# 10-inch FPV quadcopter for 3 kg loads

## Who needs it
Survey crews, field teams and experienced pilots who carry tools, sensors and supplies over rough ground. They steer by live video. Racing quadcopters can't lift enough, and large transport drones are too dear and bulky.

## What it is
A radio-piloted quadcopter with 10-inch propellers, a nose camera and a load hung beneath.

## Targets
- Payload: 3 kg.
- Mass ready to fly, with battery and without load: 2.3 kg at most.
- Hover at full load: 8 minutes on four fifths of the battery's charge.
- Lift in short bursts: 1.75 times the loaded weight, for 5 s.
- Size with propellers and antenna fitted: within a 650 x 600 x 160 mm case.
- Camera set by hand anywhere from level to 40 degrees up.
- A broken arm or propeller is changed in the field with hand tools, without soldering.
- Loss of the radio signal stops the motors.

## Must fit
- Customers' six-cell packs: 22.2 V, 8 Ah, 86 x 146 x 44 mm, 1.1 kg, XT60 connector.
- Standard 19 mm FPV cameras with M2 threads in their sides.
- 5.8 GHz antennas with an SMA connector.
- The customer's own two 20 mm load straps.

## Environment
Outdoors, dry, 0 to 40 °C, with dust at take-off.

## Business
- 2,000 a year.
- Middle price: cost matters, but lift and repair come first.
- Processes and suppliers are open.

# The design

## What 3 kg asks of each rotor

I start from an aircraft of 2.0 kg, which flies at 5.0 kg loaded; the check at the end allows for 5.3 kg. That is 49 N, or 12.3 N a rotor in hover. I size each rotor for 30 N, because a single corner has to pull hard to right the aircraft.

A three-bladed 254 mm propeller of 114 mm pitch should give 12 N at 8,500 rpm on 0.2 N m, and 30 N at 13,500 rpm on 0.5 N m. Two blades waste less power, but for the same thrust they must turn about √1.5 times as fast, or 16,500 rpm. At 900 rpm/V that takes 18.4 V of the pack's 22.2 V and leaves little to drive current. Three blades take 15 V.

## Placing four discs round a wide battery

The load needs the belly, so the battery goes on the roof. Fore and aft the motors stand 274 mm apart, which leaves 20 mm between discs. A 274 mm square would put the discs under the corners of the 86 mm wide pack and choke them. At 336 mm across, the battery's holders stand about 9 mm outside the discs in plan. A 336 mm square would clear too, but with longer arms and a 590 x 590 mm outline. The rectangle sweeps 590 x 528 mm.

## Arms that can be replaced

A frame routed in one piece has few joints, but one broken arm scraps it. Round tubes are stiff for their mass, but each needs a clamp at both ends. I choose four flat arms, clamped between a 3 mm main plate and a 3 mm belly plate.

Each arm is 11 x 7 mm carbon-fibre and epoxy plate, with fibres along it. From the motor to the clamped root is 177 mm, so 30 N gives 5.3 N m. Over a section modulus of 90 mm³ that is 59 MPa, which is low for this laminate, whose bending strength is some 500 MPa. Stiffness decides: at about 60 GPa the tip sags 3 mm, and a 5 mm plate would sag 8 mm. A 2 mm brace under each side ties the front and rear arms together.

All plates are routed. That needs no tooling at 2,000 a year, and asks only for inside corners of about 1.1 mm radius. Threads in thin laminate strip, so broaching nuts go into the main plate and braces.

## The motors

900 rpm/V means 0.0106 N m/A. The drive has no gears.

| | Needed | Available |
|---|---|---|
| Loaded hover | 0.2 N m | 0.3 N m rated |
| Full thrust | 0.5 N m, 47 A | 0.6 N m peak, 57 A |

The wound stator, 31 x 10 mm, is bought. Fourteen magnets sit 0.25 mm from it in a steel ring with a 1.5 mm wall, which carries their flux. Base and bell are turned and milled from 7075 aluminium. Two 6 x 12 x 4 mm bearings stand 12 mm apart, centre to centre. A screw and washer under the shaft pass the propeller's pull to the lower bearing through an O-ring. The O-ring also takes up end play, so the rotor can rise slightly at full thrust.

The bell is pressed on the shaft and bonded to it with retaining compound. The seat must resist the propeller's lock nut, which can drag with 1.6 N m, and I estimate only 1.7 N m of grip from the loosest fit alone. A shaft that slips can leave the propeller loose.

## Current and heat

Hover takes 0.2 N m x 890 rad/s x 4 = 712 W at the shafts. With about a quarter lost on the way, that is 43 A from the pack. The XT60 bears 60 A steadily and 120 A for 10 s, so the flight controller must limit the sum of the four motors to that.

The speed controller loses an estimated 9 W in hover and 15 W with all drives at their rating. Two silicone pads join its upper transistors to a finned aluminium sink, with the fins along the way of flight. The flight controller sits above, and both boards float on silicone grommets. The bay is 35 mm high, and the stack's screws end 3 mm below the roof.

## Battery, load and camera

Two moulded glass-filled nylon cradles hold the pack's ends on rubber liners. Three straps draw it down, and a sponge pad supports its middle. Lengthways the straps and liners hold it by friction alone, and if it slid out the aircraft would fall. So each cradle has a lip across its outer end, 60 mm wide and 3 mm thick, which stands 8 mm above the pack's underside and leaves it 1.7 mm of play. At this volume moulds pay for the cradles, propellers, wire clips and feet. Flat pads are die cut.

The customer's straps pass through four slots, 21 mm long, in the belly plate and pull the load against a 3 mm rubber pad. The pad stands 1.3 mm proud of the screw heads.

The camera is squeezed between two carbon plates by its M2 screws. They turn with it, so a hand sets the tilt against friction.

## Leads

Three motor leads lie side by side on each arm under three clips, and are soldered to the speed controller. The battery leads are tied to the middle standoffs. Camera, receiver and transmitter plugs have three, four and five ways, so none fits another's socket. The antenna's coaxial lead has a loop that lets the roof be lifted.

## Assembly and repair

The belly plate lies on its screws. The two braced pairs of arms and the main plate drop over them, and the standoffs close the joint. Motors, boards and camera follow. The roof goes on after them with its cradles fitted, and four of its eight screws are reached through holes in the cradles.

An arm comes off with one 2 mm key: four motor screws, two at the root and two at the brace. The clips pull off and the leads stay soldered. A spare arm needs its foot stuck on beforehand, on the face that suits its corner, because two of the four arms lie the other way up. A propeller needs an 8 mm spanner.

## Check against the brief

- **Payload 3 kg:** lift met on paper, at 12.3 N a rotor in hover, or 13.0 N at 5.3 kg, against the 12.3 x (60 / 43)^(2/3) = 15.4 N that the XT60's steady 60 A allows; thrust to be tested. A safe landing with the load is missed until the legs named below are worked out.
- **Mass 2.3 kg:** 2.1 kg with the leads but without the legs, which leaves 0.2 kg for them; to be weighed with legs on.
- **Hover 8 minutes:** 6.4 Ah / 43 A = 8.9 minutes at 5.0 kg. At 5.3 kg, the most that the legs may bring it to, the current rises by (5.3 / 5.0)^1.5 to 47 A, which leaves 8.2 minutes. Air at 40 °C is 6% thinner than at 20 °C and takes 3% more current, which leaves 7.9: missed, unless the legs weigh under about 0.15 kg; to be tested.
- **Burst 1.75 times the weight:** thrust follows power to the 2/3, so (120 / 43)^(2/3) = 2.0, or 1.9 at 5.3 kg, for 10 s. The pack's sag at 120 A comes off that and has to be worked out; to be tested.
- **Case:** met with the legs off, 590 x 528 x 141 mm against 650 x 600 x 160 mm.
- **Camera tilt:** met; it stops at 51 degrees down and 88 up.
- **Field repair:** met for arms. For propellers it isn't shown until the shaft's seat has held against the lock nut. A new motor needs a soldering iron.
- **Signal loss:** the receiver's failsafe stops the motors; to be tested.
- **Battery, camera, antenna, straps:** met. The 86 x 146 mm pack has 87.2 mm between the cradles' walls and 149.4 mm between their lips, the 19 mm camera has plates 19 mm apart, the antenna has an SMA jack, and the 20 mm straps have 21 mm slots.
- **0 to 40 °C and dust:** to be tested. At an estimated 2.5 K/W the speed controller rises 38 K at the rating. Only the bearings' shields keep dust out.
- **Cost:** not costed.

Weak spots, all still open:

- The load's top lies 2 mm above the feet's soles, so a loaded aircraft starts from a stand. Landing on its load, it can tip with the propellers turning, so it needs detachable legs longer than the load is deep. Their length and spread have to be worked out, and their mass shortens the hover.
- The lens stands 5 to 7 mm ahead of its side plates and takes a nose-on knock. The plates must reach past it, unless the buyer agrees to take the lens as a spare part.
- The shaft's press fit has little margin over the lock nut, and I don't know how much the compound adds. The bonded seat needs a test at the loosest fit.

The model that follows still lacks the legs, and I won't release it without them.

design.py (build123d, millimetres) builds the pieces and their assembly, and ends with product, the parts list, where each made piece names the folder of its shop programs. Its other words: bodies: what moves as one, the first standing still; joins: how the copies of a body hold; joints: a tree, each at 0 in the pose drawn; holds_by: the pair that keeps a setting, or hand, or load; flexible: thin and springy; stops: copies that meet at the end of a range; cables: drawn only; order: each copy with the way it comes from, and how far; show: about six seconds of the product at work; yearly: how many are made in a year; spec: the ratings, loads, sizes and flows of such a product; drives: what moves each axis; tools: tool points with their payload; balances: it walks, flies, swims or balances. Part 1 of 2:

FILE: design.py
"""10-inch FPV quadcopter, 3 kg payload. The nose points to -y; the origin lies on the floor, midway between the motors."""

import functools
import math

from build123d import *


UP = (Align.CENTER, Align.CENTER, Align.MIN)
DOWN = (Align.CENTER, Align.CENTER, Align.MAX)
M2_CLEAR, M3_CLEAR = 2.2, 3.2
PRESS_NUT_HOLE, PRESS_NUT_D, PRESS_NUT_H, PRESS_NUT_SHANK = 4.2, 5.6, 1.5, 1.5  # M3 broaching nut for laminate (KF2), 4.4 or more from any edge
INSIDE_R = 1.1  # least inside corner of the routed plates

# All plates are cut from this sheet; the arms lie along its fibres
SHEET = "3K twill carbon fibre and epoxy plate, 0/90 plies, 60 percent fibre"

# Heights
FOOT_H, ARM_T, BRACE_T, BELLY_T, MAIN_T, TOP_T, LIP_T, CHEEK_T = 8, 7, 2, 3, 3, 2, 2.5, 2.5
STANDOFF_L = 35
DECK_Z = FOOT_H + ARM_T
BAY_Z = DECK_Z + MAIN_T
ROOF_Z = BAY_Z + STANDOFF_L
TOP_Z = ROOF_Z + TOP_T

# Plan of the frame
MOTOR_X, MOTOR_Y, ARM_ANGLE = 168, 137, 35
NOSE_POST, MID_POST, TAIL_POST = (16.3, -89), (12, 36), (10, 101)
ROOT_BOLT = (18.5, 27)  # with the middle post's bolt it clamps an arm by 3 kN, against 370 N of prying at full thrust
STACK_PITCH, SMALL_PITCH = 30.5, 20  # the two standard board patterns
VTX_Y = 66
SMA_Y, SMA_HOLE, SMA_PITCH = 89, 6.7, 12.2

# Arm: u runs outward from the motor's axis, v across; corners are (u, v, radius)
ARM_W = 11
ARM_HEAD = [(-16, ARM_W / 2, 8), (-8, 12.6, 2), (-3.6, 11.2, 2), (0, 7.5, 2.5), (3.6, 11.2, 2), (8.2, 12.6, 2), (11.3, 8.8, 3), (19, 6.5, 20)]
ARM_TIP = (27, 0, 1.3)
ARM_WINDOW = [(8, 0, 1.3), (12.8, -4.3, 1.3), (22, 0, 1.3), (12.8, 4.3, 1.3)]
ARM_LUG = [(-71, -ARM_W / 2, 2), (-65, -12.7, 2), (-50.5, -12.7, 2), (-45.5, -ARM_W / 2, 2)]
ARM_ROOT = [(0.15, 40.3, 0.5), (0.15, 32.5, 0.5), (5.5, 32.5, 3), (18.5, 20.5, 4.3)]  # in the frame's plan
ARM_HEEL = 9  # from the root bolt to where the arm has its plain width
BRACE_BOLTS = [(-54, -9), (-62, -9)]
MOTOR_PCD, MOTOR_PCD_SMALL, ARM_BORE = 19, 16, 7.5
CLIP_PLACES, FOOT_PLACE, SLEEVE_PLACE = (-38, -79, -141), -101, -25

# Plates: the half on +x, from the nose to the tail; corners are (x, y, radius)
BRACE_END = [(126.3, 36, 200), (134.5, 108.3, 2.5), (116.8, 96, 5)]
BRACE_SLOT = [(126, 71.5, INSIDE_R), (128.4, 71.5, INSIDE_R), (130.7, 94.5, INSIDE_R), (126, 91.3, INSIDE_R)]
WAIST = [(17.5, 8.5, 2), (20.5, 11.5, 2), (20, 18, 3), (25, 28.5, 3)]
MAIN_OUTLINE = [(6.5, -101, 2), (11.5, -105, 2.5), (19.5, -96, 10), (22, -88, 6), (16.5, -81.5, 4), (18, -44, 3), *[(x, -y, r) for x, y, r in WAIST[::-1]], *WAIST,
                (18.7, 42.5, 3), (19.3, 54, 2), (15.3, 59, 2), (15.3, 74, 2), (19, 77.5, 2), (19, 84.5, 2), (14.8, 88.5, 2), (14.3, 106, 3), (9.6, 108, 2), (5.5, 105, 2)]
MAIN_WINDOWS = [(-82, -67, 4.5), (-13, 13, 4), (VTX_Y - 13, VTX_Y + 13, 4.5)]  # from y, to y, half width
NOSE_TIE, NOSE_TIE_HOLE = (3, -95), 3  # for the dipole's tie
BELLY_OUTLINE = [(17, -41, 3), (25, -28.5, 3), (25, 28.5, 3), (17, 41, 3)]
BELLY_ACCESS = 4  # a key reaches the stack screws
LOAD_SLOT, LOAD_SLOT_L, LOAD_SLOT_W = (20.5, 12), 21, 2.5  # two 20 mm payload straps cross the belly plate and hang from these slots
LOAD_PAD_W, LOAD_PAD_L, LOAD_PAD_T = 28, 62, 3  # it stands clear of the screws' heads
TOP_OUTLINE = [(7.3, -90.5, 6), (9.3, -98.5, 1.2), (17.5, -96, 8), (22, -88, 5), (16.3, -82, 3), (15.7, -43, 5), (16.8, -36, 5), (13.4, -30.4, 3),
               (13.4, 30, 3), (17.2, 36, 5), (11.5, 88, 2), (16.5, 92, 2), (14, 105, 3), (8.6, 110.5, 1), (5, 96.5, 3)]
TOP_WINDOWS = [(-82, -46, 3.8), (42, 79, 4)]
CHIN_OUTLINE = [(6, -103.5, 2), (11.5, -106.5, 2.5), (20.5, -97, 10), (22.5, -87.5, 5), (16, -82, 3), (4, -87.5, 5)]
CHIN_WINDOW = [(1.2, -100.5, INSIDE_R), (6.5, -100.5, 2), (8.5, -90, INSIDE_R), (1.2, -92, INSIDE_R)]
TAIL_OUTLINE = [(5, 104.5, 2), (9.6, 107.5, 2), (14.3, 105.5, 3), (15, 95, 2), (8, 96, 3), (4, 98, 3)]

# Camera plate: u runs forward from the nose standoffs, h up from the main plate's underside
CAMERA_W = 19  # the standard micro camera
LOW_TABS, HIGH_TAB = [(-18, -11.5), (5, 11.5)], (-5.5, 1)
TAB_PLAY = 0.3  # the tabs are as thick as the raw sheet, and drop into their slots
CHEEK_NIP = 0.04  # the shoulders stand above the standoffs, so the top plate's screws clamp them
CHEEK_H, CHEEK_SHOULDER = MAIN_T + STANDOFF_L + TOP_T, MAIN_T + STANDOFF_L + CHEEK_NIP
CHEEK_NOSE = [(16.6, MAIN_T, 1), (23.8, 20.5, 6), (13, CHEEK_H, 1), (9.5, CHEEK_H, 0.5), (9.5, CHEEK_SHOULDER, 0)]
CHEEK_BACK = [(HIGH_TAB[0], 32.5, 2), (2.7, 18, 2), (1, 15, 2), (-15, 13, 3), (LOW_TABS[0][0], 9.7, 3)]
PIVOT_U, PIVOT_H = 9.5, 20
CHEEK_SLOT_L, CHEEK_SLOT_ANGLE, CHEEK_SLOT_STEP = 4, 35, (-1.8, 5)
CAMERA_Y, CAMERA_Z = NOSE_POST[1] - PIVOT_U, DECK_Z + PIVOT_H
CAMERA_TILT, CAMERA_FAST, CAMERA_LEAST, CAMERA_MOST = 10, 40, -51, 88  # degrees up: for cruising, for fast flight, and at its two stops
CAMERA_BACK, CAMERA_FRONT, LENS_D, LENS_L, LENS_REACH, GLASS_D = 6, 4.5, 17, 6.5, 18.5, 13
CAMERA_TAPER, CAMERA_COVER, LOCK_RING_D, LOCK_RING_L, LOCK_RING_FLUTES, BARREL_D, PUPIL_D = 2, 1.5, 15, 3, 24, 12, 4.5
CAMERA_WASHER_D, CAMERA_WASHER_T = 5, 0.3  # ISO 7089 M2
CAMERA_PLUG_Z = 4

STANDOFF_D, STANDOFF_WAIST, STANDOFF_END, STANDOFF_SLOPE = 6, 5, 5, 1
STANDOFF_THREAD, STANDOFF_DRILL = 7, 9
FOOT_L, FOOT_W, FOOT_R = 25, 13, 4.5
CLIP_L, CLIP_WALL, CLIP_BARB, CLIP_HUMP_W, CLIP_HUMP_H, CLIP_PINCH, CLIP_PLAY = 5, 1.3, 0.4, 7.6, 2.6, 0.2, 0.3
CLIP_MOUTH, CLIP_RAMP, CLIP_CUSP = ARM_W + 0.8, 30, 0.4
DRAFT = 0.6

# Motor 3110, 900 rpm/V, twelve slots and fourteen poles; heights from the arm's top
BEARING_BORE, BEARING_D, BEARING_W, INNER_RING_D, OUTER_RING_BORE, BALL_CIRCLE, BALL_D = 6, 12, 4, 7.7, 10.2, 9, 1.6  # MR126ZZ
LOW_BEARING_Z, HIGH_BEARING_Z, BEARING_SHOULDER_D = 3, 15, 10.5
SEAT_PLAY, JOURNAL_D = 0.02, BEARING_BORE - 0.01  # retaining compound holds the outer rings; the shaft slides into the inner ones
BASE_D, BASE_T, BASE_SCALLOP_R, BASE_SCALLOP_AT = 28, 5, 8, 17
TUBE_D, TUBE_STEP_D, TUBE_TOP = 15, 15.8, HIGH_BEARING_Z + BEARING_W
STATOR_D, STATOR_H, STATOR_Z, STATOR_YOKE_D, TOOTH_W, SHOE_T, SLOT_GAP, SLOTS = 31, 10, 8.5, 18, 2.2, 0.9, 1.8, 12
COIL_LAYERS = [(9.2, 10.8, 1.2), (10.8, 12.4, 1.6), (12.4, 14, 2)]  # from radius, to radius, depth of copper
GLUE_GAP, AIR_GAP = 0.04, 0.25
RING_D, RING_Z, RING_H, RING_LEAD_IN = 37, 7, 14.5, (0.3, 0.8)
RING_BORE = 34  # the wall carries the magnets' flux below the steel's knee
POLES, MAGNET_ARC, MAGNET_H = 14, 20, 11
COMB_H, POCKET_ARC = 2, MAGNET_ARC + 0.3  # the bell's teeth space the magnets to 0.1 mm
BELL_LIP_Z, BELL_LIP_BORE, BELL_RIM_TOP, BELL_HUB_Z, BELL_TOP, BELL_HUB_D = 19, 32.2, 22.2, 22.5, 27, 15
SPOKE_PAIRS, SPOKE_PAIR_W, SPOKE_SLOT_W, WINDOW_IN, WINDOW_OUT = 5, 5.6, 2.2, 8.2, 16
SHAFT_FOOT, SHAFT_TOP, SHAFT_COLLAR_D = 2.25, 43.5, 7.6
SHAFT_PRESS = 0.036  # upper limit of the H7/x6 seat, by which, with retaining compound, the bell holds the shaft while the lock nut is turned
PROP_SHAFT_D, SHAFT_THREAD_Z, SHAFT_HOLLOW_D, SHAFT_HOLLOW_L = 5, 35, 2, 6  # M5 propeller seat
SHAFT_TAP_L, SHAFT_DRILL_L = 6.5, 8.5
SHAFT_WASHER_D, SHAFT_WASHER_T, O_RING_CORD = 9, 0.8, 1  # the O-ring is squeezed by a quarter and preloads the bearings
LEAD_D, LEAD_PITCH, SLEEVE_L, SLEEVE_WALL = 2.4, 2.5, 16, 0.4

# Propeller 10 x 4.5, three blades
PROP_D, PROP_PITCH, BLADES = 254, 114, 3
HUB_D, HUB_H, HUB_BORE = 20.5, 10, 5.1
HUB_POCKETS, HUB_POCKET_D, HUB_POCKET_AT, HUB_POCKET_H = 6, 4, 6.3, 7.5
BLADE_EDGE, TIP_ROUND = 0.6, 7
BLADE_ROWS = [  # radius, leading edge, trailing edge, height of the chord's middle, thickness, pitch
    (5, 7.5, -7.5, 4.2, 3.4, 10), (14, 10, -9, 4.4, 3.4, 33), (23, 12, -10.3, 4.8, 3.2, 64), (33, 13.5, -11, 5, 3, 98), (45, 14, -11, 4.9, 2.8, PROP_PITCH),
    (60, 13.6, -9.8, 4.5, 2.5, PROP_PITCH), (78, 12.2, -8.3, 4.2, 2.2, PROP_PITCH), (96, 10.1, -6.7, 3.9, 1.9, PROP_PITCH),
    (112, 7.8, -5.6, 3.7, 1.6, PROP_PITCH), (PROP_D / 2, 5.3, -4.9, 3.6, 1.3, PROP_PITCH)]
AEROFOIL = [(0.04, 0.42), (0.14, 0.82), (0.32, 1), (0.55, 0.85), (0.8, 0.45)]  # share of the chord, share of the thickness
NUT_FLANGE_D, NUT_AF, NUT_H = 11.5, 8, 5

# Name, side in x, side in y, sense (1: anticlockwise from above), angle of a blade, angle of a spoke
ROTORS = [("front left rotor", 1, -1, -1, 91, 36), ("rear left rotor", 1, 1, 1, 29, 56), ("rear right rotor", -1, 1, -1, 37, 32), ("front right rotor", -1, -1, 1, 84, 12)]

# Battery, cradles and straps
CRADLE_W, CRADLE_L, CRADLE_H, CRADLE_WALL, CRADLE_Y, CRADLE_R = 93.2, 45, 51, 3, 52.5, 4
CRADLE_BOLTS, INSERT_D, HEAD_CLEAR = [(9, 46), (9, 69)], 4, 6.2  # M3 inserts that bear on the top plate, and room for its screws' heads
CRADLE_LIP_W, CRADLE_LIP_H, CRADLE_LIP_Y = 60, 12, 74.7  # across the outer end, so that the pack can't slide out
LINER_W, LINER_L, LINER_T = 72, 43, 1
PACK_W, PACK_L, PACK_H, PACK_R, PACK_END_R, PACK_WINDOW = 86, 146, 44, 7, 2.5, (60, 25)
PACK_CREASE_X, PACK_TAPE_T, PACK_TAPE_PITCH, PACK_COLLAR_D, PACK_COLLAR_L = 35, 0.3, 1.6, 7, 10
PACK_Z = TOP_Z + CRADLE_WALL + LINER_T
PACK_TOP = PACK_Z + PACK_H
PACK_LEADS = {-1: ((23, PACK_L / 2, 98), (-1.2, 1, 0.3)), 1: ((-20, PACK_L / 2, 98), (0.8, 1, 0))}  # plus and minus: where each leaves the pack, and which way
STRAP_W, STRAP_T, STRAP_Y, MID_STRAP_Y = 20, 1.3, 58, -7
STITCH_D, STITCH_PITCH = 0.7, 1.5
STRAP_SLOT_W, STRAP_SLOT_H, STRAP_BAR_H = 21.5, 3, 6
BUCKLE_L, BUCKLE_W, BUCKLE_H, BUCKLE_RAIL, BUCKLE_BAR_R, BUCKLE_SPAN = 21, 28, 4.5, 3.5, 1, 16
END_BUCKLE = (29, TOP_Z + CRADLE_H + STRAP_T + BUCKLE_BAR_R)
MID_BUCKLE = (32, PACK_TOP + STRAP_T + BUCKLE_BAR_R)
TAB_FROM, TAB_TO, TAB_T = -12.5, 16, 0.8
PAD_W, PAD_L, PAD_R, PAD_T = 26, 56, 3, 6  # the straps press it down to the cradles' liners
BALANCE_AT, BALANCE_WAYS, BALANCE_PITCH, BALANCE_SIZE = (-16, 19), 7, 2.5, (19.8, 7.5, 4.2)  # JST XH
XT60_AT, XT60_W, XT60_T, XT60_PITCH, XT60_SHROUD, XT60_GRIP, XT60_NOSE = (2.5, 171, 70), 15.6, 8.2, 7.2, 16, 8, 7.5
POWER_D, PACK_LEAD_D, POWER_SLEEVE_L, XT60_CUP = 4.4, 5.2, 7, 4  # 12 AWG on the aircraft, 10 AWG on the pack

# Electronics bay
BOARD_T, BOARD_HOLE, BOARD_R = 1.6, 4, 2
GROMMET_D, GROMMET_H, STACK_NUT_H, LOCK_NUT_H = 6, 7, 2.4, 4
ESC_W, ESC_L, FC_W = 52, 50, 40
ESC_NOSE, ESC_TAIL, ESC_TONGUE = (7.5, -30), (16, 32), (7.5, 40.5)  # half width and end of the tabs for the harness, the battery's leads and the capacitor
ESC_Z = BAY_Z + STACK_NUT_H + (GROMMET_H - BOARD_T) / 2
FET_SIZE, FET_X, BRIDGE_ROWS = (6, 5, 1), 17.6, (3, 9, 21.5)
PHASE_X, PHASE_HOLE = 23.4, 2
POWER_PAD, POWER_HOLE = (11.8, 28.3), 3.5
CAPACITOR_D, CAPACITOR_L, CAPACITOR_Y, CAPACITOR_PITCH, CAPACITOR_WIRE, CAPACITOR_HOLE = 12.5, 20, 33, 5, 0.8, 1
SINK_W, SINK_L, SINK_T, SINK_HOLE, SINK_FIN_T, SINK_FIN_H = 41, 48, 1.5, 3.4, 1.2, 4
SINK_FINS = [*[3.4 * k for k in range(-3, 4)], *[side * (SINK_W - SINK_FIN_T) / 2 for side in (1, -1)]]
SINK_Z = BAY_Z + STACK_NUT_H + GROMMET_H
GAP_PAD_W, GAP_PAD_T, GAP_PAD_R, GAP_PAD_HOLE = SINK_W - STACK_PITCH, 2, 1, GROMMET_D + 0.2  # the sink presses it on the transistors by 15%
SPACER_D, SPACER_H = 6, 6
FC_Z = ESC_Z + GROMMET_H + SINK_T + SPACER_H
SOCKET_PITCH, SOCKET_L, SOCKET_H, SOCKET_IN, SOCKET_WALL, SOCKET_DEPTH, PLUG_GRIP, WIRE_D = 1, 4.2, 2.9, 0.8, 0.5, 3.2, 1.8, 0.9  # JST SH
SOCKETS = {  # x and y of the mouth, the board's underside, the turn from facing the nose, ways; each lead has its own number of ways
    "speed controller": (0, ESC_NOSE[1] + SOCKET_IN, ESC_Z, 0, 8), "harness": (0, SOCKET_IN - FC_W / 2, FC_Z, 0, 8), "camera": (SOCKET_IN - FC_W / 2, -6.5, FC_Z, 270, 3),
    "receiver": (SOCKET_IN - FC_W / 2, 4.5, FC_Z, 270, 4), "video": (6.5, FC_W / 2 - SOCKET_IN, FC_Z, 180, 5)}
TIE_W, TIE_T, TIE_HEAD, POWER_TIE_Z, CAMERA_TIE_Z, CAMERA_BUNDLE_D = 2.5, 1, (3, 4, 4), 40, 40, 2
VTX_W, VTX_L, VTX_POST, VTX_BODY, VTX_FIN, VTX_FINS = 29, 32, 3, 6, 4, 9
COAX_D, COAX_PLUG_X, COAX_PLUG_D, COAX_PLUG_L, COAX_NOSE_D, COAX_NOSE_L = 1.8, -8, 3.6, 6, 2.4, 2.5  # MMCX
RX_SIZE, RX_AT, RX_PLUG_L = (12, 19, 4), (0, -56), 2
DIPOLE_AT, DIPOLE_L, DIPOLE_D, DIPOLE_WIRE = (0, -114, 15), 52, 1.3, 1
SMA_D, SMA_FLANGE_T, SMA_BARREL, SMA_NUT_AF, SMA_NUT_H = 6.35, 2, 9.5, 8, 8  # 1/4-36
ANTENNA_TOP, ANTENNA_CAP_D, ANTENNA_CAP_H, ANTENNA_STEM_D = 141, 13.5, 19, 3.4


def on_arm(u, v=0):
    """A place on the rear left arm, in the frame's plan."""
    c, s = math.cos(math.radians(ARM_ANGLE)), math.sin(math.radians(ARM_ANGLE))
    return MOTOR_X + u * c - v * s, MOTOR_Y + u * s + v * c


def from_motor(x, y):
    """A place in the frame's plan, along and across the rear left arm."""
    c, s = math.cos(math.radians(ARM_ANGLE)), math.sin(math.radians(ARM_ANGLE))
    return (x - MOTOR_X) * c + (y - MOTOR_Y) * s, (y - MOTOR_Y) * c - (x - MOTOR_X) * s


def pair(x, y):
    return [(x, y), (-x, y)]


def four(x, y):
    return [(x, y), (-x, y), (-x, -y), (x, -y)]


def square(pitch, y=0):
    return [(a, b + y) for a, b in four(pitch / 2, pitch / 2)]


def both_sides(half):
    return half + [(-x, y, r) for x, y, r in half[::-1]]


def profile(corners, plane=Plane.XY):
    """A polygon with a radius at each corner."""
    with BuildSketch() as sketch:
        Polygon(*[c[:2] for c in corners], align=None)
        for x, y, *radius in corners:
            if radius and radius[0]:
                fillet(sketch.vertices().sort_by_distance((x, y, 0))[0], radius[0])
    return plane * sketch.sketch


def window(y0, y1, half):
    """A lightening window with pointed ends."""
    return profile([(0, y0, 1.5), (half, y0 + half, 2), (half, y1 - half, 2), (0, y1, 1.5), (-half, y1 - half, 2), (-half, y0 + half, 2)])


def tab_slots(tabs):
    """Slots for the camera plates' tabs, with a relief at each corner."""
    with BuildSketch() as sketch:
        for u0, u1 in tabs:
            length, width = u1 - u0 + TAB_PLAY, CHEEK_T + TAB_PLAY
            with Locations(*pair((CAMERA_W + CHEEK_T) / 2, NOSE_POST[1] - (u0 + u1) / 2)):
                Rectangle(width, length)
                with Locations(*four(width / 2, length / 2 - INSIDE_R)):
                    Circle(INSIDE_R)
    return sketch.sketch


def drill_point(d):
    return d / 2 / math.tan(math.radians(59))


# Frame

def make_arm():
    y = ARM_ROOT[0][1]
    shoulder = from_motor(MOTOR_X + (y - MOTOR_Y - ARM_W / 2 / math.cos(math.radians(ARM_ANGLE))) / math.tan(math.radians(ARM_ANGLE)), y)
    heel = from_motor(*ROOT_BOLT)[0] + ARM_HEEL
    corners = [*[(u, -v, r) for u, v, r in ARM_HEAD], ARM_TIP, *ARM_HEAD[::-1], (*shoulder, 3), *[(*from_motor(x, y), r) for x, y, r in ARM_ROOT], (heel, -ARM_W / 2, 2), *ARM_LUG]
    with BuildPart() as arm:
        extrude(profile(corners), ARM_T, dir=(0, 0, 1))
        extrude(profile(ARM_WINDOW), ARM_T, dir=(0, 0, 1), mode=Mode.SUBTRACT)
        with BuildSketch():
            Circle(ARM_BORE / 2)
            with PolarLocations((MOTOR_PCD + MOTOR_PCD_SMALL) / 4, 4, 45):
                SlotCenterToCenter((MOTOR_PCD - MOTOR_PCD_SMALL) / 2, M3_CLEAR)
            with Locations(*BRACE_BOLTS, from_motor(*ROOT_BOLT), from_motor(*MID_POST)):
                Circle(M3_CLEAR / 2)
        extrude(amount=ARM_T, mode=Mode.SUBTRACT)
    return arm.part


def make_side_brace():
    with BuildPart() as brace:
        extrude(profile(BRACE_END + [(x, -y, r) for x, y, r in BRACE_END[::-1]]), BRACE_T, dir=(0, 0, 1))
        for end in (1, -1):
            extrude(profile([(x, end * y, r) for x, y, r in BRACE_SLOT]), BRACE_T, dir=(0, 0, 1), mode=Mode.SUBTRACT)
            with Locations(*[(on_arm(*bolt)[0], end * on_arm(*bolt)[1]) for bolt in BRACE_BOLTS]):
                Hole(PRESS_NUT_HOLE / 2)
    return brace.part


def make_main_plate():
    with BuildPart() as plate:
        extrude(profile(both_sides(MAIN_OUTLINE)), MAIN_T, dir=(0, 0, 1))
        for opening in MAIN_WINDOWS:
            extrude(window(*opening), MAIN_T, dir=(0, 0, 1), mode=Mode.SUBTRACT)
        extrude(tab_slots(LOW_TABS), MAIN_T, mode=Mode.SUBTRACT)
        with Locations(*pair(*NOSE_TIE)):
            Hole(NOSE_TIE_HOLE / 2)
        with Locations(*four(*ROOT_BOLT)):
            Hole(PRESS_NUT_HOLE / 2)
        with Locations(*pair(*NOSE_POST), *four(*MID_POST), *pair(*TAIL_POST), *square(STACK_PITCH), *square(SMALL_PITCH), *square(STACK_PITCH, VTX_Y)):
            Hole(M3_CLEAR / 2)
        with Locations(*square(SMALL_PITCH, VTX_Y)):
            Hole(M2_CLEAR / 2)
    return plate.part


def make_belly_plate():
    with BuildPart() as plate:
        extrude(profile(both_sides(BELLY_OUTLINE)), BELLY_T, dir=(0, 0, 1))
        with BuildSketch():
            with Locations(*four(*LOAD_SLOT)):
                SlotOverall(LOAD_SLOT_L, LOAD_SLOT_W, rotation=90)
        extrude(amount=BELLY_T, mode=Mode.SUBTRACT)
        with Locations(*four(*MID_POST), *four(*ROOT_BOLT)):
            Hole(M3_CLEAR / 2)
        with Locations(*square(STACK_PITCH)):
            Hole(BELLY_ACCESS / 2)
    return plate.part


def make_payload_pad():
    with BuildPart() as pad:
        with BuildSketch():
            RectangleRounded(LOAD_PAD_W, LOAD_PAD_L, PAD_R)
        extrude(amount=LOAD_PAD_T)
    return pad.part


def make_top_plate():
    with BuildPart() as plate:
        extrude(profile(both_sides(TOP_OUTLINE)), TOP_T, dir=(0, 0, 1))
        for opening in TOP_WINDOWS:
            extrude(window(*opening), TOP_T, dir=(0, 0, 1), mode=Mode.SUBTRACT)
        extrude(tab_slots([HIGH_TAB]), TOP_T, mode=Mode.SUBTRACT)
        with Locations(*pair(*NOSE_POST), *four(*MID_POST), *pair(*TAIL_POST), *[place for bolt in CRADLE_BOLTS for place in four(*bolt)]):
            Hole(M3_CLEAR / 2)
        with Locations((0, SMA_Y)):
            Hole(SMA_HOLE / 2)
        with Locations(*pair(SMA_PITCH / 2, SMA_Y)):
            Hole(M2_CLEAR / 2)
    return plate.part


def make_chin_plate():
    with BuildPart() as plate:
        extrude(profile(both_sides(CHIN_OUTLINE)), LIP_T, dir=(0, 0, 1))
        for side in (1, -1):
            extrude(profile([(side * x, y, r) for x, y, r in CHIN_WINDOW]), LIP_T, dir=(0, 0, 1), mode=Mode.SUBTRACT)
        with Locations(*pair(*NOSE_POST)):
            Hole(M3_CLEAR / 2)
    return plate.part


def make_tail_plate():
    with BuildPart() as plate:
        extrude(profile(both_sides(TAIL_OUTLINE)), LIP_T, dir=(0, 0, 1))
        with Locations(*pair(*TAIL_POST)):
            Hole(M3_CLEAR / 2)
    return plate.part


def make_camera_plate():
    (a, b), (c, d), (e, f) = *LOW_TABS, HIGH_TAB
    low, high = MAIN_T, CHEEK_SHOULDER
    corners = [(a, 0, 0.5), (b, 0, 0.5), (b, low), (c, low), (c, 0, 0.5), (d, 0, 0.5), (d, low), *CHEEK_NOSE, (f, high), (f, CHEEK_H, 0.5), (e, CHEEK_H, 0.5), *CHEEK_BACK]
    reliefs = [(b + INSIDE_R, low), (c - INSIDE_R, low), (d + INSIDE_R, low), (f + INSIDE_R, high), (CHEEK_NOSE[-1][0] - INSIDE_R, high)]
    with BuildPart() as plate:
        extrude(profile(corners), CHEEK_T, dir=(0, 0, 1))
        with BuildSketch():
            with Locations(*reliefs):  # the tabs' shoulders seat squarely
                Circle(INSIDE_R)
            with Locations(*[Pos(PIVOT_U + k * CHEEK_SLOT_STEP[0], PIVOT_H + k * CHEEK_SLOT_STEP[1]) * Rot(0, 0, CHEEK_SLOT_ANGLE) * Pos(CHEEK_SLOT_L / 2, 0) for k in (-1, 0, 1)]):
                SlotCenterToCenter(CHEEK_SLOT_L, M2_CLEAR)
        extrude(amount=CHEEK_T, mode=Mode.SUBTRACT)
    return plate.part


def make_standoff():
    end, waist, slope = STANDOFF_D / 2, STANDOFF_WAIST / 2, STANDOFF_SLOPE
    half = [(0, STANDOFF_DRILL + drill_point(2.5)), (1.25, STANDOFF_DRILL), (1.25, STANDOFF_THREAD), (1.5, STANDOFF_THREAD), (1.5, 0), (end - 0.3, 0), (end, 0.3), (end, STANDOFF_END), (waist, STANDOFF_END + slope)]
    with BuildPart() as standoff:
        revolve(profile(half + [(r, STANDOFF_L - z) for r, z in half[::-1]], Plane.XZ), Axis.Z)
    return standoff.part


def make_foot():
    with BuildPart() as foot:
        with BuildSketch():
            RectangleRounded(FOOT_L, FOOT_W, 1.5)
        extrude(amount=FOOT_H)
        extrude(profile([(-FOOT_L / 2 - 0.01, 0, FOOT_R), (FOOT_L / 2 + 0.01, 0, FOOT_R), (FOOT_L / 2 + 0.01, FOOT_H), (-FOOT_L / 2 - 0.01, FOOT_H)], Plane.XZ), FOOT_W, both=True, mode=Mode.INTERSECT)
    return foot.part


def make_wire_clip():
    """Its section stands in x and y, with the arm's top at y = 0; the legs pinch the arm, and their barbs' ramps open wider than it."""
    side, jaw, hump, under = ARM_W / 2, ARM_W / 2 - CLIP_PINCH, CLIP_HUMP_W / 2, -ARM_T - CLIP_PLAY
    toe = under - 0.3 - (CLIP_MOUTH / 2 - jaw + CLIP_BARB) / math.tan(math.radians(CLIP_RAMP))
    cusp = lambda y: [(LEAD_PITCH / 2 - 2 * CLIP_CUSP, y, 0), (LEAD_PITCH / 2, y - CLIP_CUSP, 0), (LEAD_PITCH / 2 + 2 * CLIP_CUSP, y, 0)]  # a lobe over each lead
    half = [*cusp(CLIP_HUMP_H), (hump - 0.4, CLIP_HUMP_H, 0), (hump, CLIP_HUMP_H - 0.4, 0), (hump, 0, 0), (side, 0, 0), (jaw, under, 0), (jaw - CLIP_BARB, under, 0), (jaw - CLIP_BARB, under - 0.3, 0),
            (CLIP_MOUTH / 2, toe, 0), (jaw + CLIP_WALL, toe, 0), (side + CLIP_WALL, CLIP_WALL, 0), (hump + CLIP_WALL, CLIP_WALL, 0), (hump + CLIP_WALL, CLIP_HUMP_H + 0.3, 0),
            (hump + 0.3, CLIP_HUMP_H + CLIP_WALL, 0), *cusp(CLIP_HUMP_H + CLIP_WALL)[::-1]]
    with BuildPart() as clip:
        extrude(profile(both_sides(half)), CLIP_L / 2, both=True)
    return clip.part


# Motor

SEAT_R = (BEARING_D + SEAT_PLAY) / 2
BASE_BORE = [(SEAT_R + 0.3, TUBE_TOP), (SEAT_R, TUBE_TOP - 0.3), (SEAT_R, HIGH_BEARING_Z), (BEARING_SHOULDER_D / 2, HIGH_BEARING_Z),
             (BEARING_SHOULDER_D / 2, LOW_BEARING_Z + BEARING_W), (SEAT_R, LOW_BEARING_Z + BEARING_W), (SEAT_R, 0.3), (SEAT_R + 0.3, 0)]
BASE_OUTSIDE = [(BASE_D / 2 - 0.3, 0), (BASE_D / 2, 0.3), (BASE_D / 2, BASE_T - 1), (BASE_D / 2 - 1, BASE_T), (TUBE_STEP_D / 2, BASE_T), (TUBE_STEP_D / 2, STATOR_Z),
                (TUBE_D / 2 - GLUE_GAP / 2, STATOR_Z), (TUBE_D / 2 - GLUE_GAP / 2, TUBE_TOP - 0.3), (TUBE_D / 2 - 0.3, TUBE_TOP)]


def make_motor_base():
    with BuildPart() as base:
        revolve(profile(BASE_OUTSIDE + BASE_BORE, Plane.XZ), Axis.Z)
        with PolarLocations(BASE_SCALLOP_AT, 4):
            Hole(BASE_SCALLOP_R)
        with PolarLocations(MOTOR_PCD / 2, 4, 45):
            Cylinder(1.5, BASE_T, align=UP, mode=Mode.SUBTRACT)
    return base.part


def make_stator_core():
    with BuildPart() as core:
        with BuildSketch(Plane.XY.offset(STATOR_Z)):
            Circle(STATOR_D / 2)
            Circle(STATOR_D / 2 - SHOE_T, mode=Mode.SUBTRACT)
            with PolarLocations(STATOR_D / 2, SLOTS, 180 / SLOTS):
                Rectangle(4 * SHOE_T, SLOT_GAP, mode=Mode.SUBTRACT)
            with PolarLocations(STATOR_YOKE_D / 2 - 0.5, SLOTS):
                Rectangle((STATOR_D - STATOR_YOKE_D) / 2, TOOTH_W, align=(Align.MIN, Align.CENTER))
            Circle(STATOR_YOKE_D / 2)
            Circle(TUBE_D / 2, mode=Mode.SUBTRACT)
        extrude(amount=STATOR_H)
    return core.part


def make_winding():
    with BuildPart() as coil:
        for r0, r1, depth in COIL_LAYERS:
            with BuildSketch(Plane.YZ.offset(r0)):
                with Locations((0, STATOR_Z + STATOR_H / 2)):
                    SlotOverall(STATOR_H + 2 * depth + 0.6, TOOTH_W + 2 * depth, rotation=90)
                    Rectangle(TOOTH_W, STATOR_H, mode=Mode.SUBTRACT)
            extrude(amount=r1 - r0)
    with BuildPart() as winding:
        with PolarLocations(0, SLOTS):
            add(coil.part)
        with BuildSketch(Plane.XY.offset(STATOR_Z - 1.7)):  # the cross-overs between the coils
            Circle(COIL_LAYERS[0][1] - 0.4)
            Circle(COIL_LAYERS[0][0] + 0.3, mode=Mode.SUBTRACT)
        extrude(amount=0.9)
    return winding.part


def make_bearing_inner_ring():
    """With its row of balls as one ring"""
    with BuildPart() as ring:
        Cylinder(INNER_RING_D / 2, BEARING_W, align=UP)
        with Locations((0, 0, BEARING_W / 2)):
            Torus(BALL_CIRCLE / 2, BALL_D / 2)
        Hole(BEARING_BORE / 2)
    return ring.part


def make_bearing_outer_ring():
    """With its two shields, which stand back from the faces."""
    with BuildPart() as ring:
        Cylinder(BEARING_D / 2, BEARING_W, align=UP)
        Hole(INNER_RING_D / 2 + 0.1)
        with Locations((0, 0, BEARING_W / 2)):
            Torus(BALL_CIRCLE / 2, BALL_D / 2 + 0.03, mode=Mode.SUBTRACT)
        with Locations((0, 0, 0), (0, 0, BEARING_W)):
            Cylinder(OUTER_RING_BORE / 2, 0.6, mode=Mode.SUBTRACT)
    return ring.part


COMB_Z = BELL_LIP_Z - COMB_H
BELL_OUTSIDE = [(RING_BORE / 2 - 0.3, COMB_Z), (RING_BORE / 2 - GLUE_GAP / 2, COMB_Z + 0.3), (RING_BORE / 2 - GLUE_GAP / 2, RING_Z + RING_H), (RING_D / 2, RING_Z + RING_H),
                (RING_D / 2, BELL_RIM_TOP), (RING_D / 2 - 0.5, BELL_RIM_TOP + 0.5), (WINDOW_OUT + 0.5, BELL_RIM_TOP + 0.5), (WINDOW_OUT - 3, BELL_TOP - 2), (BELL_HUB_D / 2 + 0.5, BELL_TOP - 0.5), (BELL_HUB_D / 2, BELL_TOP)]
BELL_INSIDE = [(BEARING_BORE / 2, BELL_TOP), (BEARING_BORE / 2, BELL_HUB_Z + 0.3), (BEARING_BORE / 2 + 0.3, BELL_HUB_Z), (WINDOW_OUT - 3, BELL_HUB_Z), (BELL_LIP_BORE / 2, BELL_LIP_Z + 1.3), (BELL_LIP_BORE / 2, COMB_Z)]


def bell_windows():
    """The wide windows, and the slot in each pair of spokes."""
    with BuildSketch() as sketch:
        Circle(WINDOW_OUT)
        Circle(WINDOW_IN, mode=Mode.SUBTRACT)
        with PolarLocations(WINDOW_OUT, SPOKE_PAIRS):
            Rectangle(2 * WINDOW_OUT, SPOKE_PAIR_W, mode=Mode.SUBTRACT)
        fillet(sketch.vertices(), 1.3)
        with PolarLocations((WINDOW_IN + 1 + WINDOW_OUT) / 2, SPOKE_PAIRS):
            SlotOverall(WINDOW_OUT - WINDOW_IN - 1, SPOKE_SLOT_W)
    return sketch.sketch


def make_bell():
    """The finished rotor is balanced with epoxy putty"""
    spread = RING_D * math.tan(math.radians(POCKET_ARC / 2))
    with BuildPart() as bell:
        revolve(profile(BELL_OUTSIDE + BELL_INSIDE, Plane.XZ), Axis.Z)
        extrude(bell_windows(), BELL_TOP, mode=Mode.SUBTRACT)
        with BuildSketch(Plane.XY.offset(COMB_Z)):  # a pocket for each magnet
            with PolarLocations(0, POLES):
                Polygon((RING_D / 4, -spread / 4), (RING_D, -spread), (RING_D, spread), (RING_D / 4, spread / 4), align=None)
        extrude(amount=COMB_H, mode=Mode.SUBTRACT)
    return bell.part


def make_flux_ring():
    with BuildPart() as ring:
        with Locations((0, 0, RING_Z)):
            Cylinder(RING_D / 2, RING_H, align=UP)
        Hole(RING_BORE / 2)
        with Locations((0, 0, RING_Z), Pos(0, 0, RING_Z + RING_H) * Rot(180, 0, 0)):  # lead-ins for the magnets and the bell
            Cone(RING_BORE / 2 + RING_LEAD_IN[0], RING_BORE / 2, RING_LEAD_IN[1], align=UP, mode=Mode.SUBTRACT)
    return ring.part


def make_magnet():
    inner, outer = STATOR_D / 2 + AIR_GAP, RING_BORE / 2 - GLUE_GAP / 2
    with BuildPart() as magnet:
        revolve(profile([(inner, BELL_LIP_Z - MAGNET_H), (outer, BELL_LIP_Z - MAGNET_H), (outer, BELL_LIP_Z), (inner, BELL_LIP_Z)], Plane.XZ), Axis.Z, MAGNET_ARC)
    return magnet.part


def shaft_outside(stock=0):
    """From the foot to the tip; stock is left on the two seats that are ground."""
    journal, seat, collar, neck = JOURNAL_D / 2 + stock, (BEARING_BORE + SHAFT_PRESS) / 2 + stock, SHAFT_COLLAR_D / 2, PROP_SHAFT_D / 2
    return [(journal - 0.3, SHAFT_FOOT), (journal, SHAFT_FOOT + 0.3), (journal, TUBE_TOP), (collar, TUBE_TOP), (collar, BELL_HUB_Z), (seat, BELL_HUB_Z),
            (seat, BELL_TOP - 0.7), (seat - 0.3, BELL_TOP - 0.2), (neck, BELL_TOP - 0.2), (neck, SHAFT_TOP - 0.5), (neck - 0.5, SHAFT_TOP)]


def make_shaft():
    hollow, tapped, drilled = SHAFT_TOP - SHAFT_HOLLOW_L, SHAFT_FOOT + SHAFT_TAP_L, SHAFT_FOOT + SHAFT_DRILL_L
    inside = [(SHAFT_HOLLOW_D / 2, SHAFT_TOP), (SHAFT_HOLLOW_D / 2, hollow), (0, hollow - drill_point(SHAFT_HOLLOW_D)),
              (0, drilled + drill_point(2.5)), (1.25, drilled), (1.25, tapped), (1.5, tapped), (1.5, SHAFT_FOOT)]
    with BuildPart() as shaft:
        revolve(profile(shaft_outside() + inside, Plane.XZ), Axis.Z)
    return shaft.part


def make_o_ring():
    with BuildPart() as ring:
        Torus((BEARING_BORE + O_RING_CORD) / 2, O_RING_CORD / 2)
    return ring.part


def make_shaft_washer():
    with BuildPart() as washer:
        Cylinder(SHAFT_WASHER_D / 2, SHAFT_WASHER_T, align=DOWN)
        Hole(M3_CLEAR / 2)
    return washer.part


def make_lead_sleeve():
    with BuildPart() as sleeve:
        with BuildSketch(Plane.YZ):
            SlotCenterToCenter(2 * LEAD_PITCH, LEAD_D + 2 * SLEEVE_WALL)
            SlotCenterToCenter(2 * LEAD_PITCH, LEAD_D, mode=Mode.SUBTRACT)
        extrude(amount=SLEEVE_L / 2, both=True)
    return sleeve.part


# Propeller

def chord_height(row, y):
    """The chord line of a blade's row, on the helix of its pitch."""
    radius, lead, trail, middle, _, pitch = row
    return middle + (y - (lead + trail) / 2) * pitch / (2 * math.pi * radius)


def blade_section(row, sense):
    """A flat-bottomed aerofoil with a land at both edges."""
    radius, lead, trail, _, thickness, _ = row
    at = lambda share, above: (sense * (y := lead + share * (trail - lead)), chord_height(row, y) + above)
    with BuildSketch(Plane.YZ.offset(radius)) as sketch:
        with BuildLine():
            stations = [(0, 0), *AEROFOIL, (1, 0)]
            Spline(*[at(share, BLADE_EDGE / 2 + full * (thickness - BLADE_EDGE)) for share, full in stations])
            Polyline(at(1, BLADE_EDGE / 2), at(1, -BLADE_EDGE / 2), at(0, -BLADE_EDGE / 2), at(0, BLADE_EDGE / 2))
        make_face()
    return sketch.sketch


@functools.cache
def make_propeller(sense):
    tip, lead, trail = BLADE_ROWS[-1][:3]
    with BuildPart() as blade:
        loft([blade_section(row, sense) for row in BLADE_ROWS])
        plan = [(0, -20 * sense), (tip - 0.1, -20 * sense), (tip - 0.1, sense * (lead - 2.2), TIP_ROUND), (tip - 20, sense * 18), (0, sense * 20)]
        extrude(profile(plan), 2 * HUB_H, both=True, mode=Mode.INTERSECT)
    with BuildPart() as propeller:
        Cone(HUB_D / 2, HUB_D / 2 - HUB_H * math.tan(math.radians(DRAFT)), HUB_H, align=UP)
        with PolarLocations(0, BLADES):
            add(blade.part)
        Hole(HUB_BORE / 2)
        with PolarLocations(HUB_POCKET_AT, HUB_POCKETS, 30):
            Cone(HUB_POCKET_D / 2, HUB_POCKET_D / 2 - 0.15, HUB_POCKET_H, align=UP, mode=Mode.SUBTRACT)
    return propeller.part


def make_propeller_cw():
    return make_propeller(-1)


def make_propeller_ccw():
    return make_propeller(1)


def make_propeller_nut():
    with BuildPart() as nut:
        Cone(NUT_FLANGE_D / 2, NUT_FLANGE_D / 2 - 0.8, 1, align=UP)
        with BuildSketch():
            RegularPolygon(NUT_AF / 2, 6, major_radius=False)
        extrude(amount=NUT_H - 1.2)
        Cylinder(NUT_AF / 2 - 0.3, NUT_H, align=UP)
        fillet(nut.edges().group_by(Axis.Z)[-1], 0.6)
        Hole(PROP_SHAFT_D / 2)
    return nut.part


# Battery and its holding

def cradle_envelope():
    """The cradle's outside, before the channel is taken out."""
    lean = CRADLE_H * math.tan(math.radians(DRAFT))
    with BuildPart() as block:
        extrude(profile(both_sides([(CRADLE_W / 2, 0, CRADLE_R), (CRADLE_W / 2 + lean, CRADLE_H, 0)]), Plane.XZ), CRADLE_L, both=True)
        extrude(profile(both_sides([(CRADLE_L / 2 - lean, 0, 0), (CRADLE_L / 2, CRADLE_H, 0)]), Plane.YZ), CRADLE_W, both=True, mode=Mode.INTERSECT)
    return block.part


def cradle_lip():
    """It stands beyond the floor's outer end, and leans out by the draft."""
    inner, lean = CRADLE_LIP_Y - CRADLE_Y, CRADLE_LIP_H * math.tan(math.radians(DRAFT))
    outer = inner + CRADLE_WALL
    with BuildPart() as lip:
        extrude(profile([(inner - 2, 0), (outer, 0, 1), (outer + lean, CRADLE_LIP_H, 0.5), (inner + lean, CRADLE_LIP_H, 0.5), (inner, CRADLE_WALL, 0.5), (inner - 2, CRADLE_WALL)], Plane.YZ), CRADLE_LIP_W, both=True)
        extrude(profile(both_sides([(CRADLE_LIP_W / 2, 0, 0), (CRADLE_LIP_W / 2 + lean, CRADLE_LIP_H, 0)]), Plane.XZ), CRADLE_L, both=True, mode=Mode.INTERSECT)
    return lip.part


def cradle_slot(side):
    """The strap's slot in one wall, wider outward."""
    plane = Plane((side * (CRADLE_W / 2 - CRADLE_WALL - 0.5), STRAP_Y - CRADLE_Y, CRADLE_H - STRAP_BAR_H - STRAP_SLOT_H / 2 - 0.1), x_dir=(0, 1, 0), z_dir=(side, 0, 0))
    return plane * RectangleRounded(STRAP_SLOT_W, STRAP_SLOT_H, 0.8, mode=Mode.PRIVATE)


def make_cradle():
    """Moulded; its walls lean out by the draft"""
    inner, lean = CRADLE_W / 2 - CRADLE_WALL, CRADLE_H * math.tan(math.radians(DRAFT))
    slots = [cradle_slot(side) for side in (1, -1)]
    with BuildPart() as cradle:
        add(cradle_envelope())
        extrude(profile(both_sides([(inner, CRADLE_WALL, 1.5), (inner + lean, CRADLE_H + CRADLE_WALL, 0)]), Plane.XZ), CRADLE_L, both=True, mode=Mode.SUBTRACT)
        add(cradle_lip())
        for slot in slots:
            extrude(slot, 2 * CRADLE_WALL, taper=-1, mode=Mode.SUBTRACT)
        with Locations(*pair(MID_POST[0], MID_POST[1] - CRADLE_Y)):
            Hole(HEAD_CLEAR / 2)
        with Locations(*[place for x, y in CRADLE_BOLTS for place in pair(x, y - CRADLE_Y)]):
            Hole(INSERT_D / 2)
    return cradle.part


def make_cradle_insert():
    with BuildPart() as insert:
        Cylinder(INSERT_D / 2, CRADLE_WALL, align=DOWN)
        Hole(1.5)
    return insert.part


def make_cradle_liner():
    """It grips the pack and keeps it off the inserts; its holes pass the top plate's screws."""
    with BuildPart() as liner:
        with BuildSketch():
            RectangleRounded(LINER_W, LINER_L, PAD_R)
            with Locations(*pair(MID_POST[0], MID_POST[1] - CRADLE_Y)):
                Circle(HEAD_CLEAR / 2, mode=Mode.SUBTRACT)
        extrude(amount=LINER_T)
    return liner.part


def make_battery_pad():
    with BuildPart() as pad:
        with BuildSketch():
            RectangleRounded(PAD_W, PAD_L, PAD_R)
        extrude(amount=PAD_T)
    return pad.part


def make_battery():
    with BuildPart() as pack:
        with BuildSketch(Plane.XZ):
            RectangleRounded(PACK_W, PACK_H, PACK_R)
        extrude(amount=PACK_L / 2, both=True)
        fillet(pack.faces().filter_by(Axis.Y).edges(), PACK_END_R)
        with Locations(*[(x, 0, PACK_H / 2) for x, _ in pair(PACK_CREASE_X, 0)]):  # the wrap's creases along the cells' edges
            Box(0.6, PACK_L, 0.4, mode=Mode.SUBTRACT)
        for (x, y, z), way in PACK_LEADS.values():  # the wrap is drawn out round each lead
            with Locations(Plane((x, y, z - PACK_Z - PACK_H / 2), z_dir=way)):
                Cone(PACK_COLLAR_D / 2 + 1, PACK_COLLAR_D / 2, 2 * PACK_COLLAR_L)
        with BuildSketch(Plane.XZ.offset(PACK_L / 2), Plane.XZ.offset(0.5 - PACK_L / 2)):  # the open ends of the shrink wrap
            SlotOverall(*PACK_WINDOW)
        extrude(amount=-0.5, mode=Mode.SUBTRACT)
    return pack.part


def make_pack_tape():
    """The glass-filament tape that shows in each open end of the wrap."""
    with BuildPart() as tape:
        with BuildSketch(Plane.XZ):
            SlotOverall(*PACK_WINDOW)
        extrude(amount=PACK_TAPE_T)
        with BuildSketch(Plane.XZ.offset(PACK_TAPE_T)):
            with GridLocations(0, PACK_TAPE_PITCH, 1, int(PACK_WINDOW[1] / PACK_TAPE_PITCH)):
                Rectangle(PACK_WINDOW[0], 0.2)
        extrude(amount=-0.1, mode=Mode.SUBTRACT)
    return tape.part


def straight_runs(turns, off):
    """The straights of a line that runs round (x, z, radius) in turn, off to its right: the radius is negative where it turns clockwise, 0 at its ends."""
    runs = []
    for (x0, z0, r0), (x1, z1, r1) in zip(turns, turns[1:]):
        way = math.atan2(z1 - z0, x1 - x0) - math.asin((r1 - r0) / math.hypot(x1 - x0, z1 - z0))
        out = Vector(math.sin(way), -math.cos(way))
        runs.append((Vector(x0, z0) + out * (r0 + off), Vector(x1, z1) + out * (r1 + off)))
    return runs

def webbing(turns):
    """The edge of a strap whose middle runs round the turns."""
    sides = [straight_runs(turns, off) for off in (STRAP_T / 2, -STRAP_T / 2)]
    with BuildSketch() as sketch:
        with BuildLine():
            for runs in sides:
                for (a, b), following in zip(runs, runs[1:] + [None]):
                    Line(a, b)
                    if following:
                        TangentArc(b, following[0], tangent=b - a)
            Line(sides[0][0][0], sides[1][0][0])
            Line(sides[0][-1][1], sides[1][-1][1])
        make_face()
    return Plane.XZ * sketch.sketch


def sewn_eye(x, z):
    with BuildSketch(Plane.XZ) as sketch:
        with Locations((x, z)):
            Circle(BUCKLE_BAR_R + STRAP_T - 0.1)
    return sketch.sketch


def strap(turns, eye, seams):
    """seams: the straight, its side (1: right), the first row's place on it and the number of rows of stitches."""
    with BuildPart() as band:
        extrude(webbing(turns), STRAP_W / 2, both=True)
        extrude(sewn_eye(*eye), STRAP_W / 2, both=True)
        with BuildSketch(Plane.XZ):
            for straight, side, first, rows in seams:
                a, b = straight_runs(turns, side * STRAP_T / 2)[straight]
                with Locations(*[a + (b - a).normalized() * (first + k * STITCH_PITCH) for k in range(rows)]):
                    Circle(STITCH_D / 2)
        extrude(amount=STRAP_W / 2 - 1, both=True)
        with Locations((eye[0], 0, eye[1])):
            Cylinder(BUCKLE_BAR_R, STRAP_W, rotation=(90, 0, 0), mode=Mode.SUBTRACT)
    return band.part


def make_end_strap():
    """From the buckle round the left wall's bar, over the pack, round the right wall's bar, through the buckle and back on itself."""
    (x, z), t, bend = END_BUCKLE, STRAP_T / 2, STRAP_T / 2 + 0.2
    wall_out, wall_top = CRADLE_W / 2 + CRADLE_H * math.tan(math.radians(DRAFT)), TOP_Z + CRADLE_H
    wall_in, bar, edge = wall_out - CRADLE_WALL, wall_top - STRAP_BAR_H, (PACK_W / 2 - PACK_R, PACK_TOP - PACK_R)
    inner_bar, outer_bar = x - BUCKLE_SPAN / 2, x + BUCKLE_SPAN / 2
    turns = [(outer_bar, z + 0.2, 0), (wall_out - 0.1, wall_top - 0.1, -bend), (wall_out - 0.1, bar + 0.1, -bend), (wall_in, bar + 0.1, -bend), (*edge, PACK_R + t),
             (-edge[0], edge[1], PACK_R + t), (-wall_in, bar + 0.1, -bend), (0.1 - wall_out, bar + 0.1, -bend), (0.1 - wall_out, wall_top - 0.1, -bend),
             (inner_bar, z, BUCKLE_BAR_R + t), (TAB_TO, wall_top + STRAP_T + t + 0.15 + 3, -3), (TAB_FROM + STRAP_W / 2, wall_top + STRAP_T + t + 0.15, 0)]
    return strap(turns, (outer_bar, z), [(0, -1, 3.2, 5)])


def make_middle_strap():
    """From the buckle round the pack and the top plate, through the buckle and back on itself."""
    (x, z), t = MID_BUCKLE, STRAP_T / 2
    edge, high, low, plate = PACK_W / 2 - PACK_R, PACK_TOP - PACK_R, PACK_Z + PACK_R, TOP_OUTLINE[8][0]
    inner_bar, outer_bar = x - BUCKLE_SPAN / 2, x + BUCKLE_SPAN / 2
    turns = [(outer_bar, z, 0), (edge + PACK_R - 2, high + 4, -2 - t), (edge, low, -PACK_R - t), (plate - 0.1, ROOF_Z + 0.15, -0.2 - t), (0.1 - plate, ROOF_Z + 0.15, -0.2 - t), (-edge, low, -PACK_R - t),
             (-edge, high, -PACK_R - t), (inner_bar, z, BUCKLE_BAR_R + t), (inner_bar - 8, PACK_TOP + STRAP_T + t + 0.05 + 3, -3),
             (-edge, high, PACK_R + STRAP_T + t + 0.05), (-PACK_W / 2 - STRAP_T - t - 0.05, high - 8, 0)]
    return strap(turns, (outer_bar, z), [(0, -1, 3.2, 2), (1, -1, 1, 4), (8, 1, 48, 1)])


def make_strap_tab():
    with BuildPart() as tab:
        extrude(profile([(TAB_FROM, -STRAP_W / 2, STRAP_W / 2 - 0.5), (TAB_TO, -STRAP_W / 2), (TAB_TO, STRAP_W / 2), (TAB_FROM, STRAP_W / 2, STRAP_W / 2 - 0.5)]), TAB_T, dir=(0, 0, 1))
    return tab.part


def make_buckle():
    with BuildPart() as buckle:
        with BuildSketch(Plane.XY.offset(-BUCKLE_H / 2)):
            RectangleRounded(BUCKLE_L, BUCKLE_W, 3)
        extrude(amount=BUCKLE_H)
        fillet(buckle.edges().group_by(Axis.Z)[-1], 1)
        Box(BUCKLE_L, BUCKLE_W - 2 * BUCKLE_RAIL, BUCKLE_H, mode=Mode.SUBTRACT)
        with Locations(*pair(BUCKLE_SPAN / 2, 0)):
            Cylinder(BUCKLE_BAR_R, BUCKLE_W - BUCKLE_RAIL, rotation=(90, 0, 0))
        with Locations((2, 0, BUCKLE_H / 2)):
            Box(5.5, BUCKLE_W - BUCKLE_RAIL, 2, align=DOWN)
    return buckle.part


def make_balance_plug():
    width, length, height = BALANCE_SIZE
    with BuildPart() as plug:
        Box(width, length, height, align=UP)
        with Locations((0, length / 2 - 0.5, 0)):
            Box(width + 1.2, 1, height + 0.8, align=UP)
        with BuildSketch(Plane.XZ.offset(length / 2)):
            with Locations((0, height / 2)), GridLocations(BALANCE_PITCH, 0, BALANCE_WAYS, 1):
                Rectangle(1, 1)
        extrude(amount=-3, mode=Mode.SUBTRACT)
    return plug.part


def xt60_section(inset):
    """Keyed by two chamfers on the minus side."""
    x, y, key = XT60_W / 2 - inset, XT60_T / 2 - inset, 2.5 - inset / 2
    return profile([(-x, -y, 0.5), (x - key, -y), (x, key - y), (x, y - key), (x - key, y), (-x, y, 0.5)])


def make_power_plug():
    """XT60 male, on the aircraft's lead; its mouth is at z = 0."""
    with BuildPart() as plug:
        extrude(xt60_section(0), XT60_SHROUD, dir=(0, 0, -1))
        extrude(xt60_section(0.9), XT60_NOSE, dir=(0, 0, -1), mode=Mode.SUBTRACT)
        with Locations(*[(x, 0, -XT60_NOSE) for x, _ in pair(XT60_PITCH / 2, 0)]):
            Cylinder(1.75, XT60_NOSE - 1, align=UP)
        with Locations(*[(x, 0, -XT60_SHROUD) for x, _ in pair(XT60_PITCH / 2, 0)]):
            Cylinder(POWER_D / 2, XT60_CUP, align=UP, mode=Mode.SUBTRACT)
        with Locations(*[(0, y, 4 - XT60_SHROUD) for y in (XT60_T / 2, -XT60_T / 2)]):
            Box(8, 0.8, 5, mode=Mode.SUBTRACT)
        with Locations((0, 0, 0)):  # the notch in its mouth
            Box(2, XT60_T, 2, mode=Mode.SUBTRACT)
    return plug.part


def make_power_socket():
    """XT60 female, on the battery's lead."""
    with BuildPart() as socket:
        extrude(xt60_section(0), XT60_GRIP, dir=(0, 0, 1))
        extrude(xt60_section(0.95), XT60_NOSE - 0.2, dir=(0, 0, -1))
        with Locations(*pair(XT60_PITCH / 2, 0)):
            Cylinder(1.75, XT60_NOSE, align=DOWN, mode=Mode.SUBTRACT)
        with Locations(*[(x, 0, XT60_GRIP) for x, _ in pair(XT60_PITCH / 2, 0)]):
            Cylinder(PACK_LEAD_D / 2, XT60_CUP, align=DOWN, mode=Mode.SUBTRACT)
        with Locations(*[(0, y, XT60_GRIP / 2 + z) for y in (XT60_T / 2, -XT60_T / 2) for z in (-2, 0, 2)]):  # the grip's ribs
            Box(8, 0.8, 1.2, mode=Mode.SUBTRACT)
    return socket.part


@functools.cache
def make_power_sleeve(lead):
    with BuildPart() as sleeve:
        Cylinder(lead / 2 + SLEEVE_WALL, POWER_SLEEVE_L, align=UP)
        Hole(lead / 2)
    return sleeve.part


# Electronics

def bridges(x):
    """A place in each of the twelve half bridges: three for each rotor, the one nearest the middle first."""
    return [[(sx * x, sy * y) for y in BRIDGE_ROWS] for _, sx, sy, *_ in ROTORS]


ESC_OUTLINE = both_sides([(*ESC_NOSE, BOARD_R), (ESC_NOSE[0], -ESC_L / 2, 1), (ESC_W / 2, -ESC_L / 2, 1), (ESC_W / 2, ESC_L / 2, 1), (ESC_TAIL[0], ESC_L / 2, 1), (*ESC_TAIL, 1),
                          (ESC_TONGUE[0], ESC_TAIL[1], 1), (*ESC_TONGUE, 2 * BOARD_R)])
FC_OUTLINE = [(x, y, BOARD_R) for x, y in square(FC_W)]


def make_speed_controller():
    with BuildPart() as board:
        extrude(profile(ESC_OUTLINE), BOARD_T, dir=(0, 0, 1))
        with Locations(*square(STACK_PITCH)):
            Hole(BOARD_HOLE / 2)
        with Locations(*pair(*POWER_PAD)):
            Hole(POWER_HOLE / 2)
        with Locations(*[pad for motor in bridges(PHASE_X) for pad in motor]):
            Hole(PHASE_HOLE / 2)
        with Locations(*pair(CAPACITOR_PITCH / 2, CAPACITOR_Y)):
            Hole(CAPACITOR_HOLE / 2)
    return board.part


def make_power_transistor():
    """A high-side MOSFET; the low sides lie on the board's underside."""
    with BuildPart() as transistor:
        Box(*FET_SIZE, align=UP)
    return transistor.part


def make_gap_pad():
    with BuildPart() as pad:
        with BuildSketch():
            RectangleRounded(GAP_PAD_W, SINK_L, GAP_PAD_R)
            with Locations((0, STACK_PITCH / 2), (0, -STACK_PITCH / 2)):
                Circle(GAP_PAD_HOLE / 2, mode=Mode.SUBTRACT)
        extrude(amount=GAP_PAD_T)
    return pad.part


def sink_section():
    """Across the fins, which run the way of flight: x and z of each corner."""
    tops = [corner for x in sorted(SINK_FINS) for corner in ((x - SINK_FIN_T / 2, SINK_T), (x - SINK_FIN_T / 2, SINK_T + SINK_FIN_H), (x + SINK_FIN_T / 2, SINK_T + SINK_FIN_H), (x + SINK_FIN_T / 2, SINK_T))]
    return [(SINK_W / 2, 0), (-SINK_W / 2, 0), *tops[1:-1]]


def make_heat_sink():
    with BuildPart() as sink:
        extrude(profile(sink_section(), Plane.XZ), SINK_L / 2, both=True)
        with Locations(*square(STACK_PITCH)):
            Hole(SINK_HOLE / 2)
    return sink.part


def make_stack_spacer():
    with BuildPart() as spacer:
        Cylinder(SPACER_D / 2, SPACER_H, align=UP)
        Hole(M3_CLEAR / 2)
    return spacer.part


def make_flight_controller():
    with BuildPart() as board:
        extrude(profile(FC_OUTLINE), BOARD_T, dir=(0, 0, 1))
        with Locations(*square(STACK_PITCH)):
            Hole(BOARD_HOLE / 2)
    return board.part


def make_grommet():
    with BuildPart() as grommet:
        Cylinder(GROMMET_D / 2, GROMMET_H)
        Cylinder(GROMMET_D, BOARD_T, mode=Mode.SUBTRACT)
        Cylinder(BOARD_HOLE / 2, BOARD_T)
        Hole(1.5)
    return grommet.part


def make_capacitor():
    """It stands on the speed controller in a bead of silicone, with its legs through plated holes."""
    with BuildPart() as capacitor:
        Cylinder(CAPACITOR_D / 2, CAPACITOR_L, align=UP)
        fillet(capacitor.edges().filter_by(GeomType.CIRCLE), 0.8)
        with Locations(*pair(CAPACITOR_PITCH / 2, 0)):
            Cylinder(CAPACITOR_WIRE / 2, BOARD_T + 1, align=DOWN)
    return capacitor.part


def socket_room(ways):
    """The hollow of a JST SH socket, about its mouth."""
    return ways * SOCKET_PITCH + 0.8, 2 * SOCKET_DEPTH, SOCKET_H - 2 * SOCKET_WALL


@functools.cache
def make_socket(ways):
    """The middle of its mouth is the origin, and faces the nose."""
    with BuildPart() as socket:
        Box(ways * SOCKET_PITCH + 2, SOCKET_L, SOCKET_H, align=(Align.CENTER, Align.MIN, Align.CENTER))
        Box(*socket_room(ways), mode=Mode.SUBTRACT)
    return socket.part


@functools.cache
def make_plug(ways):
    """Its keying ribs are left out"""
    width, _, height = socket_room(ways)
    with BuildPart() as plug:
        Box(width + 0.04, SOCKET_DEPTH - 0.1, height, align=(Align.CENTER, Align.MIN, Align.CENTER))
        Box(ways * SOCKET_PITCH + 2, PLUG_GRIP, SOCKET_H - 0.2, align=(Align.CENTER, Align.MAX, Align.CENTER))
    return plug.part
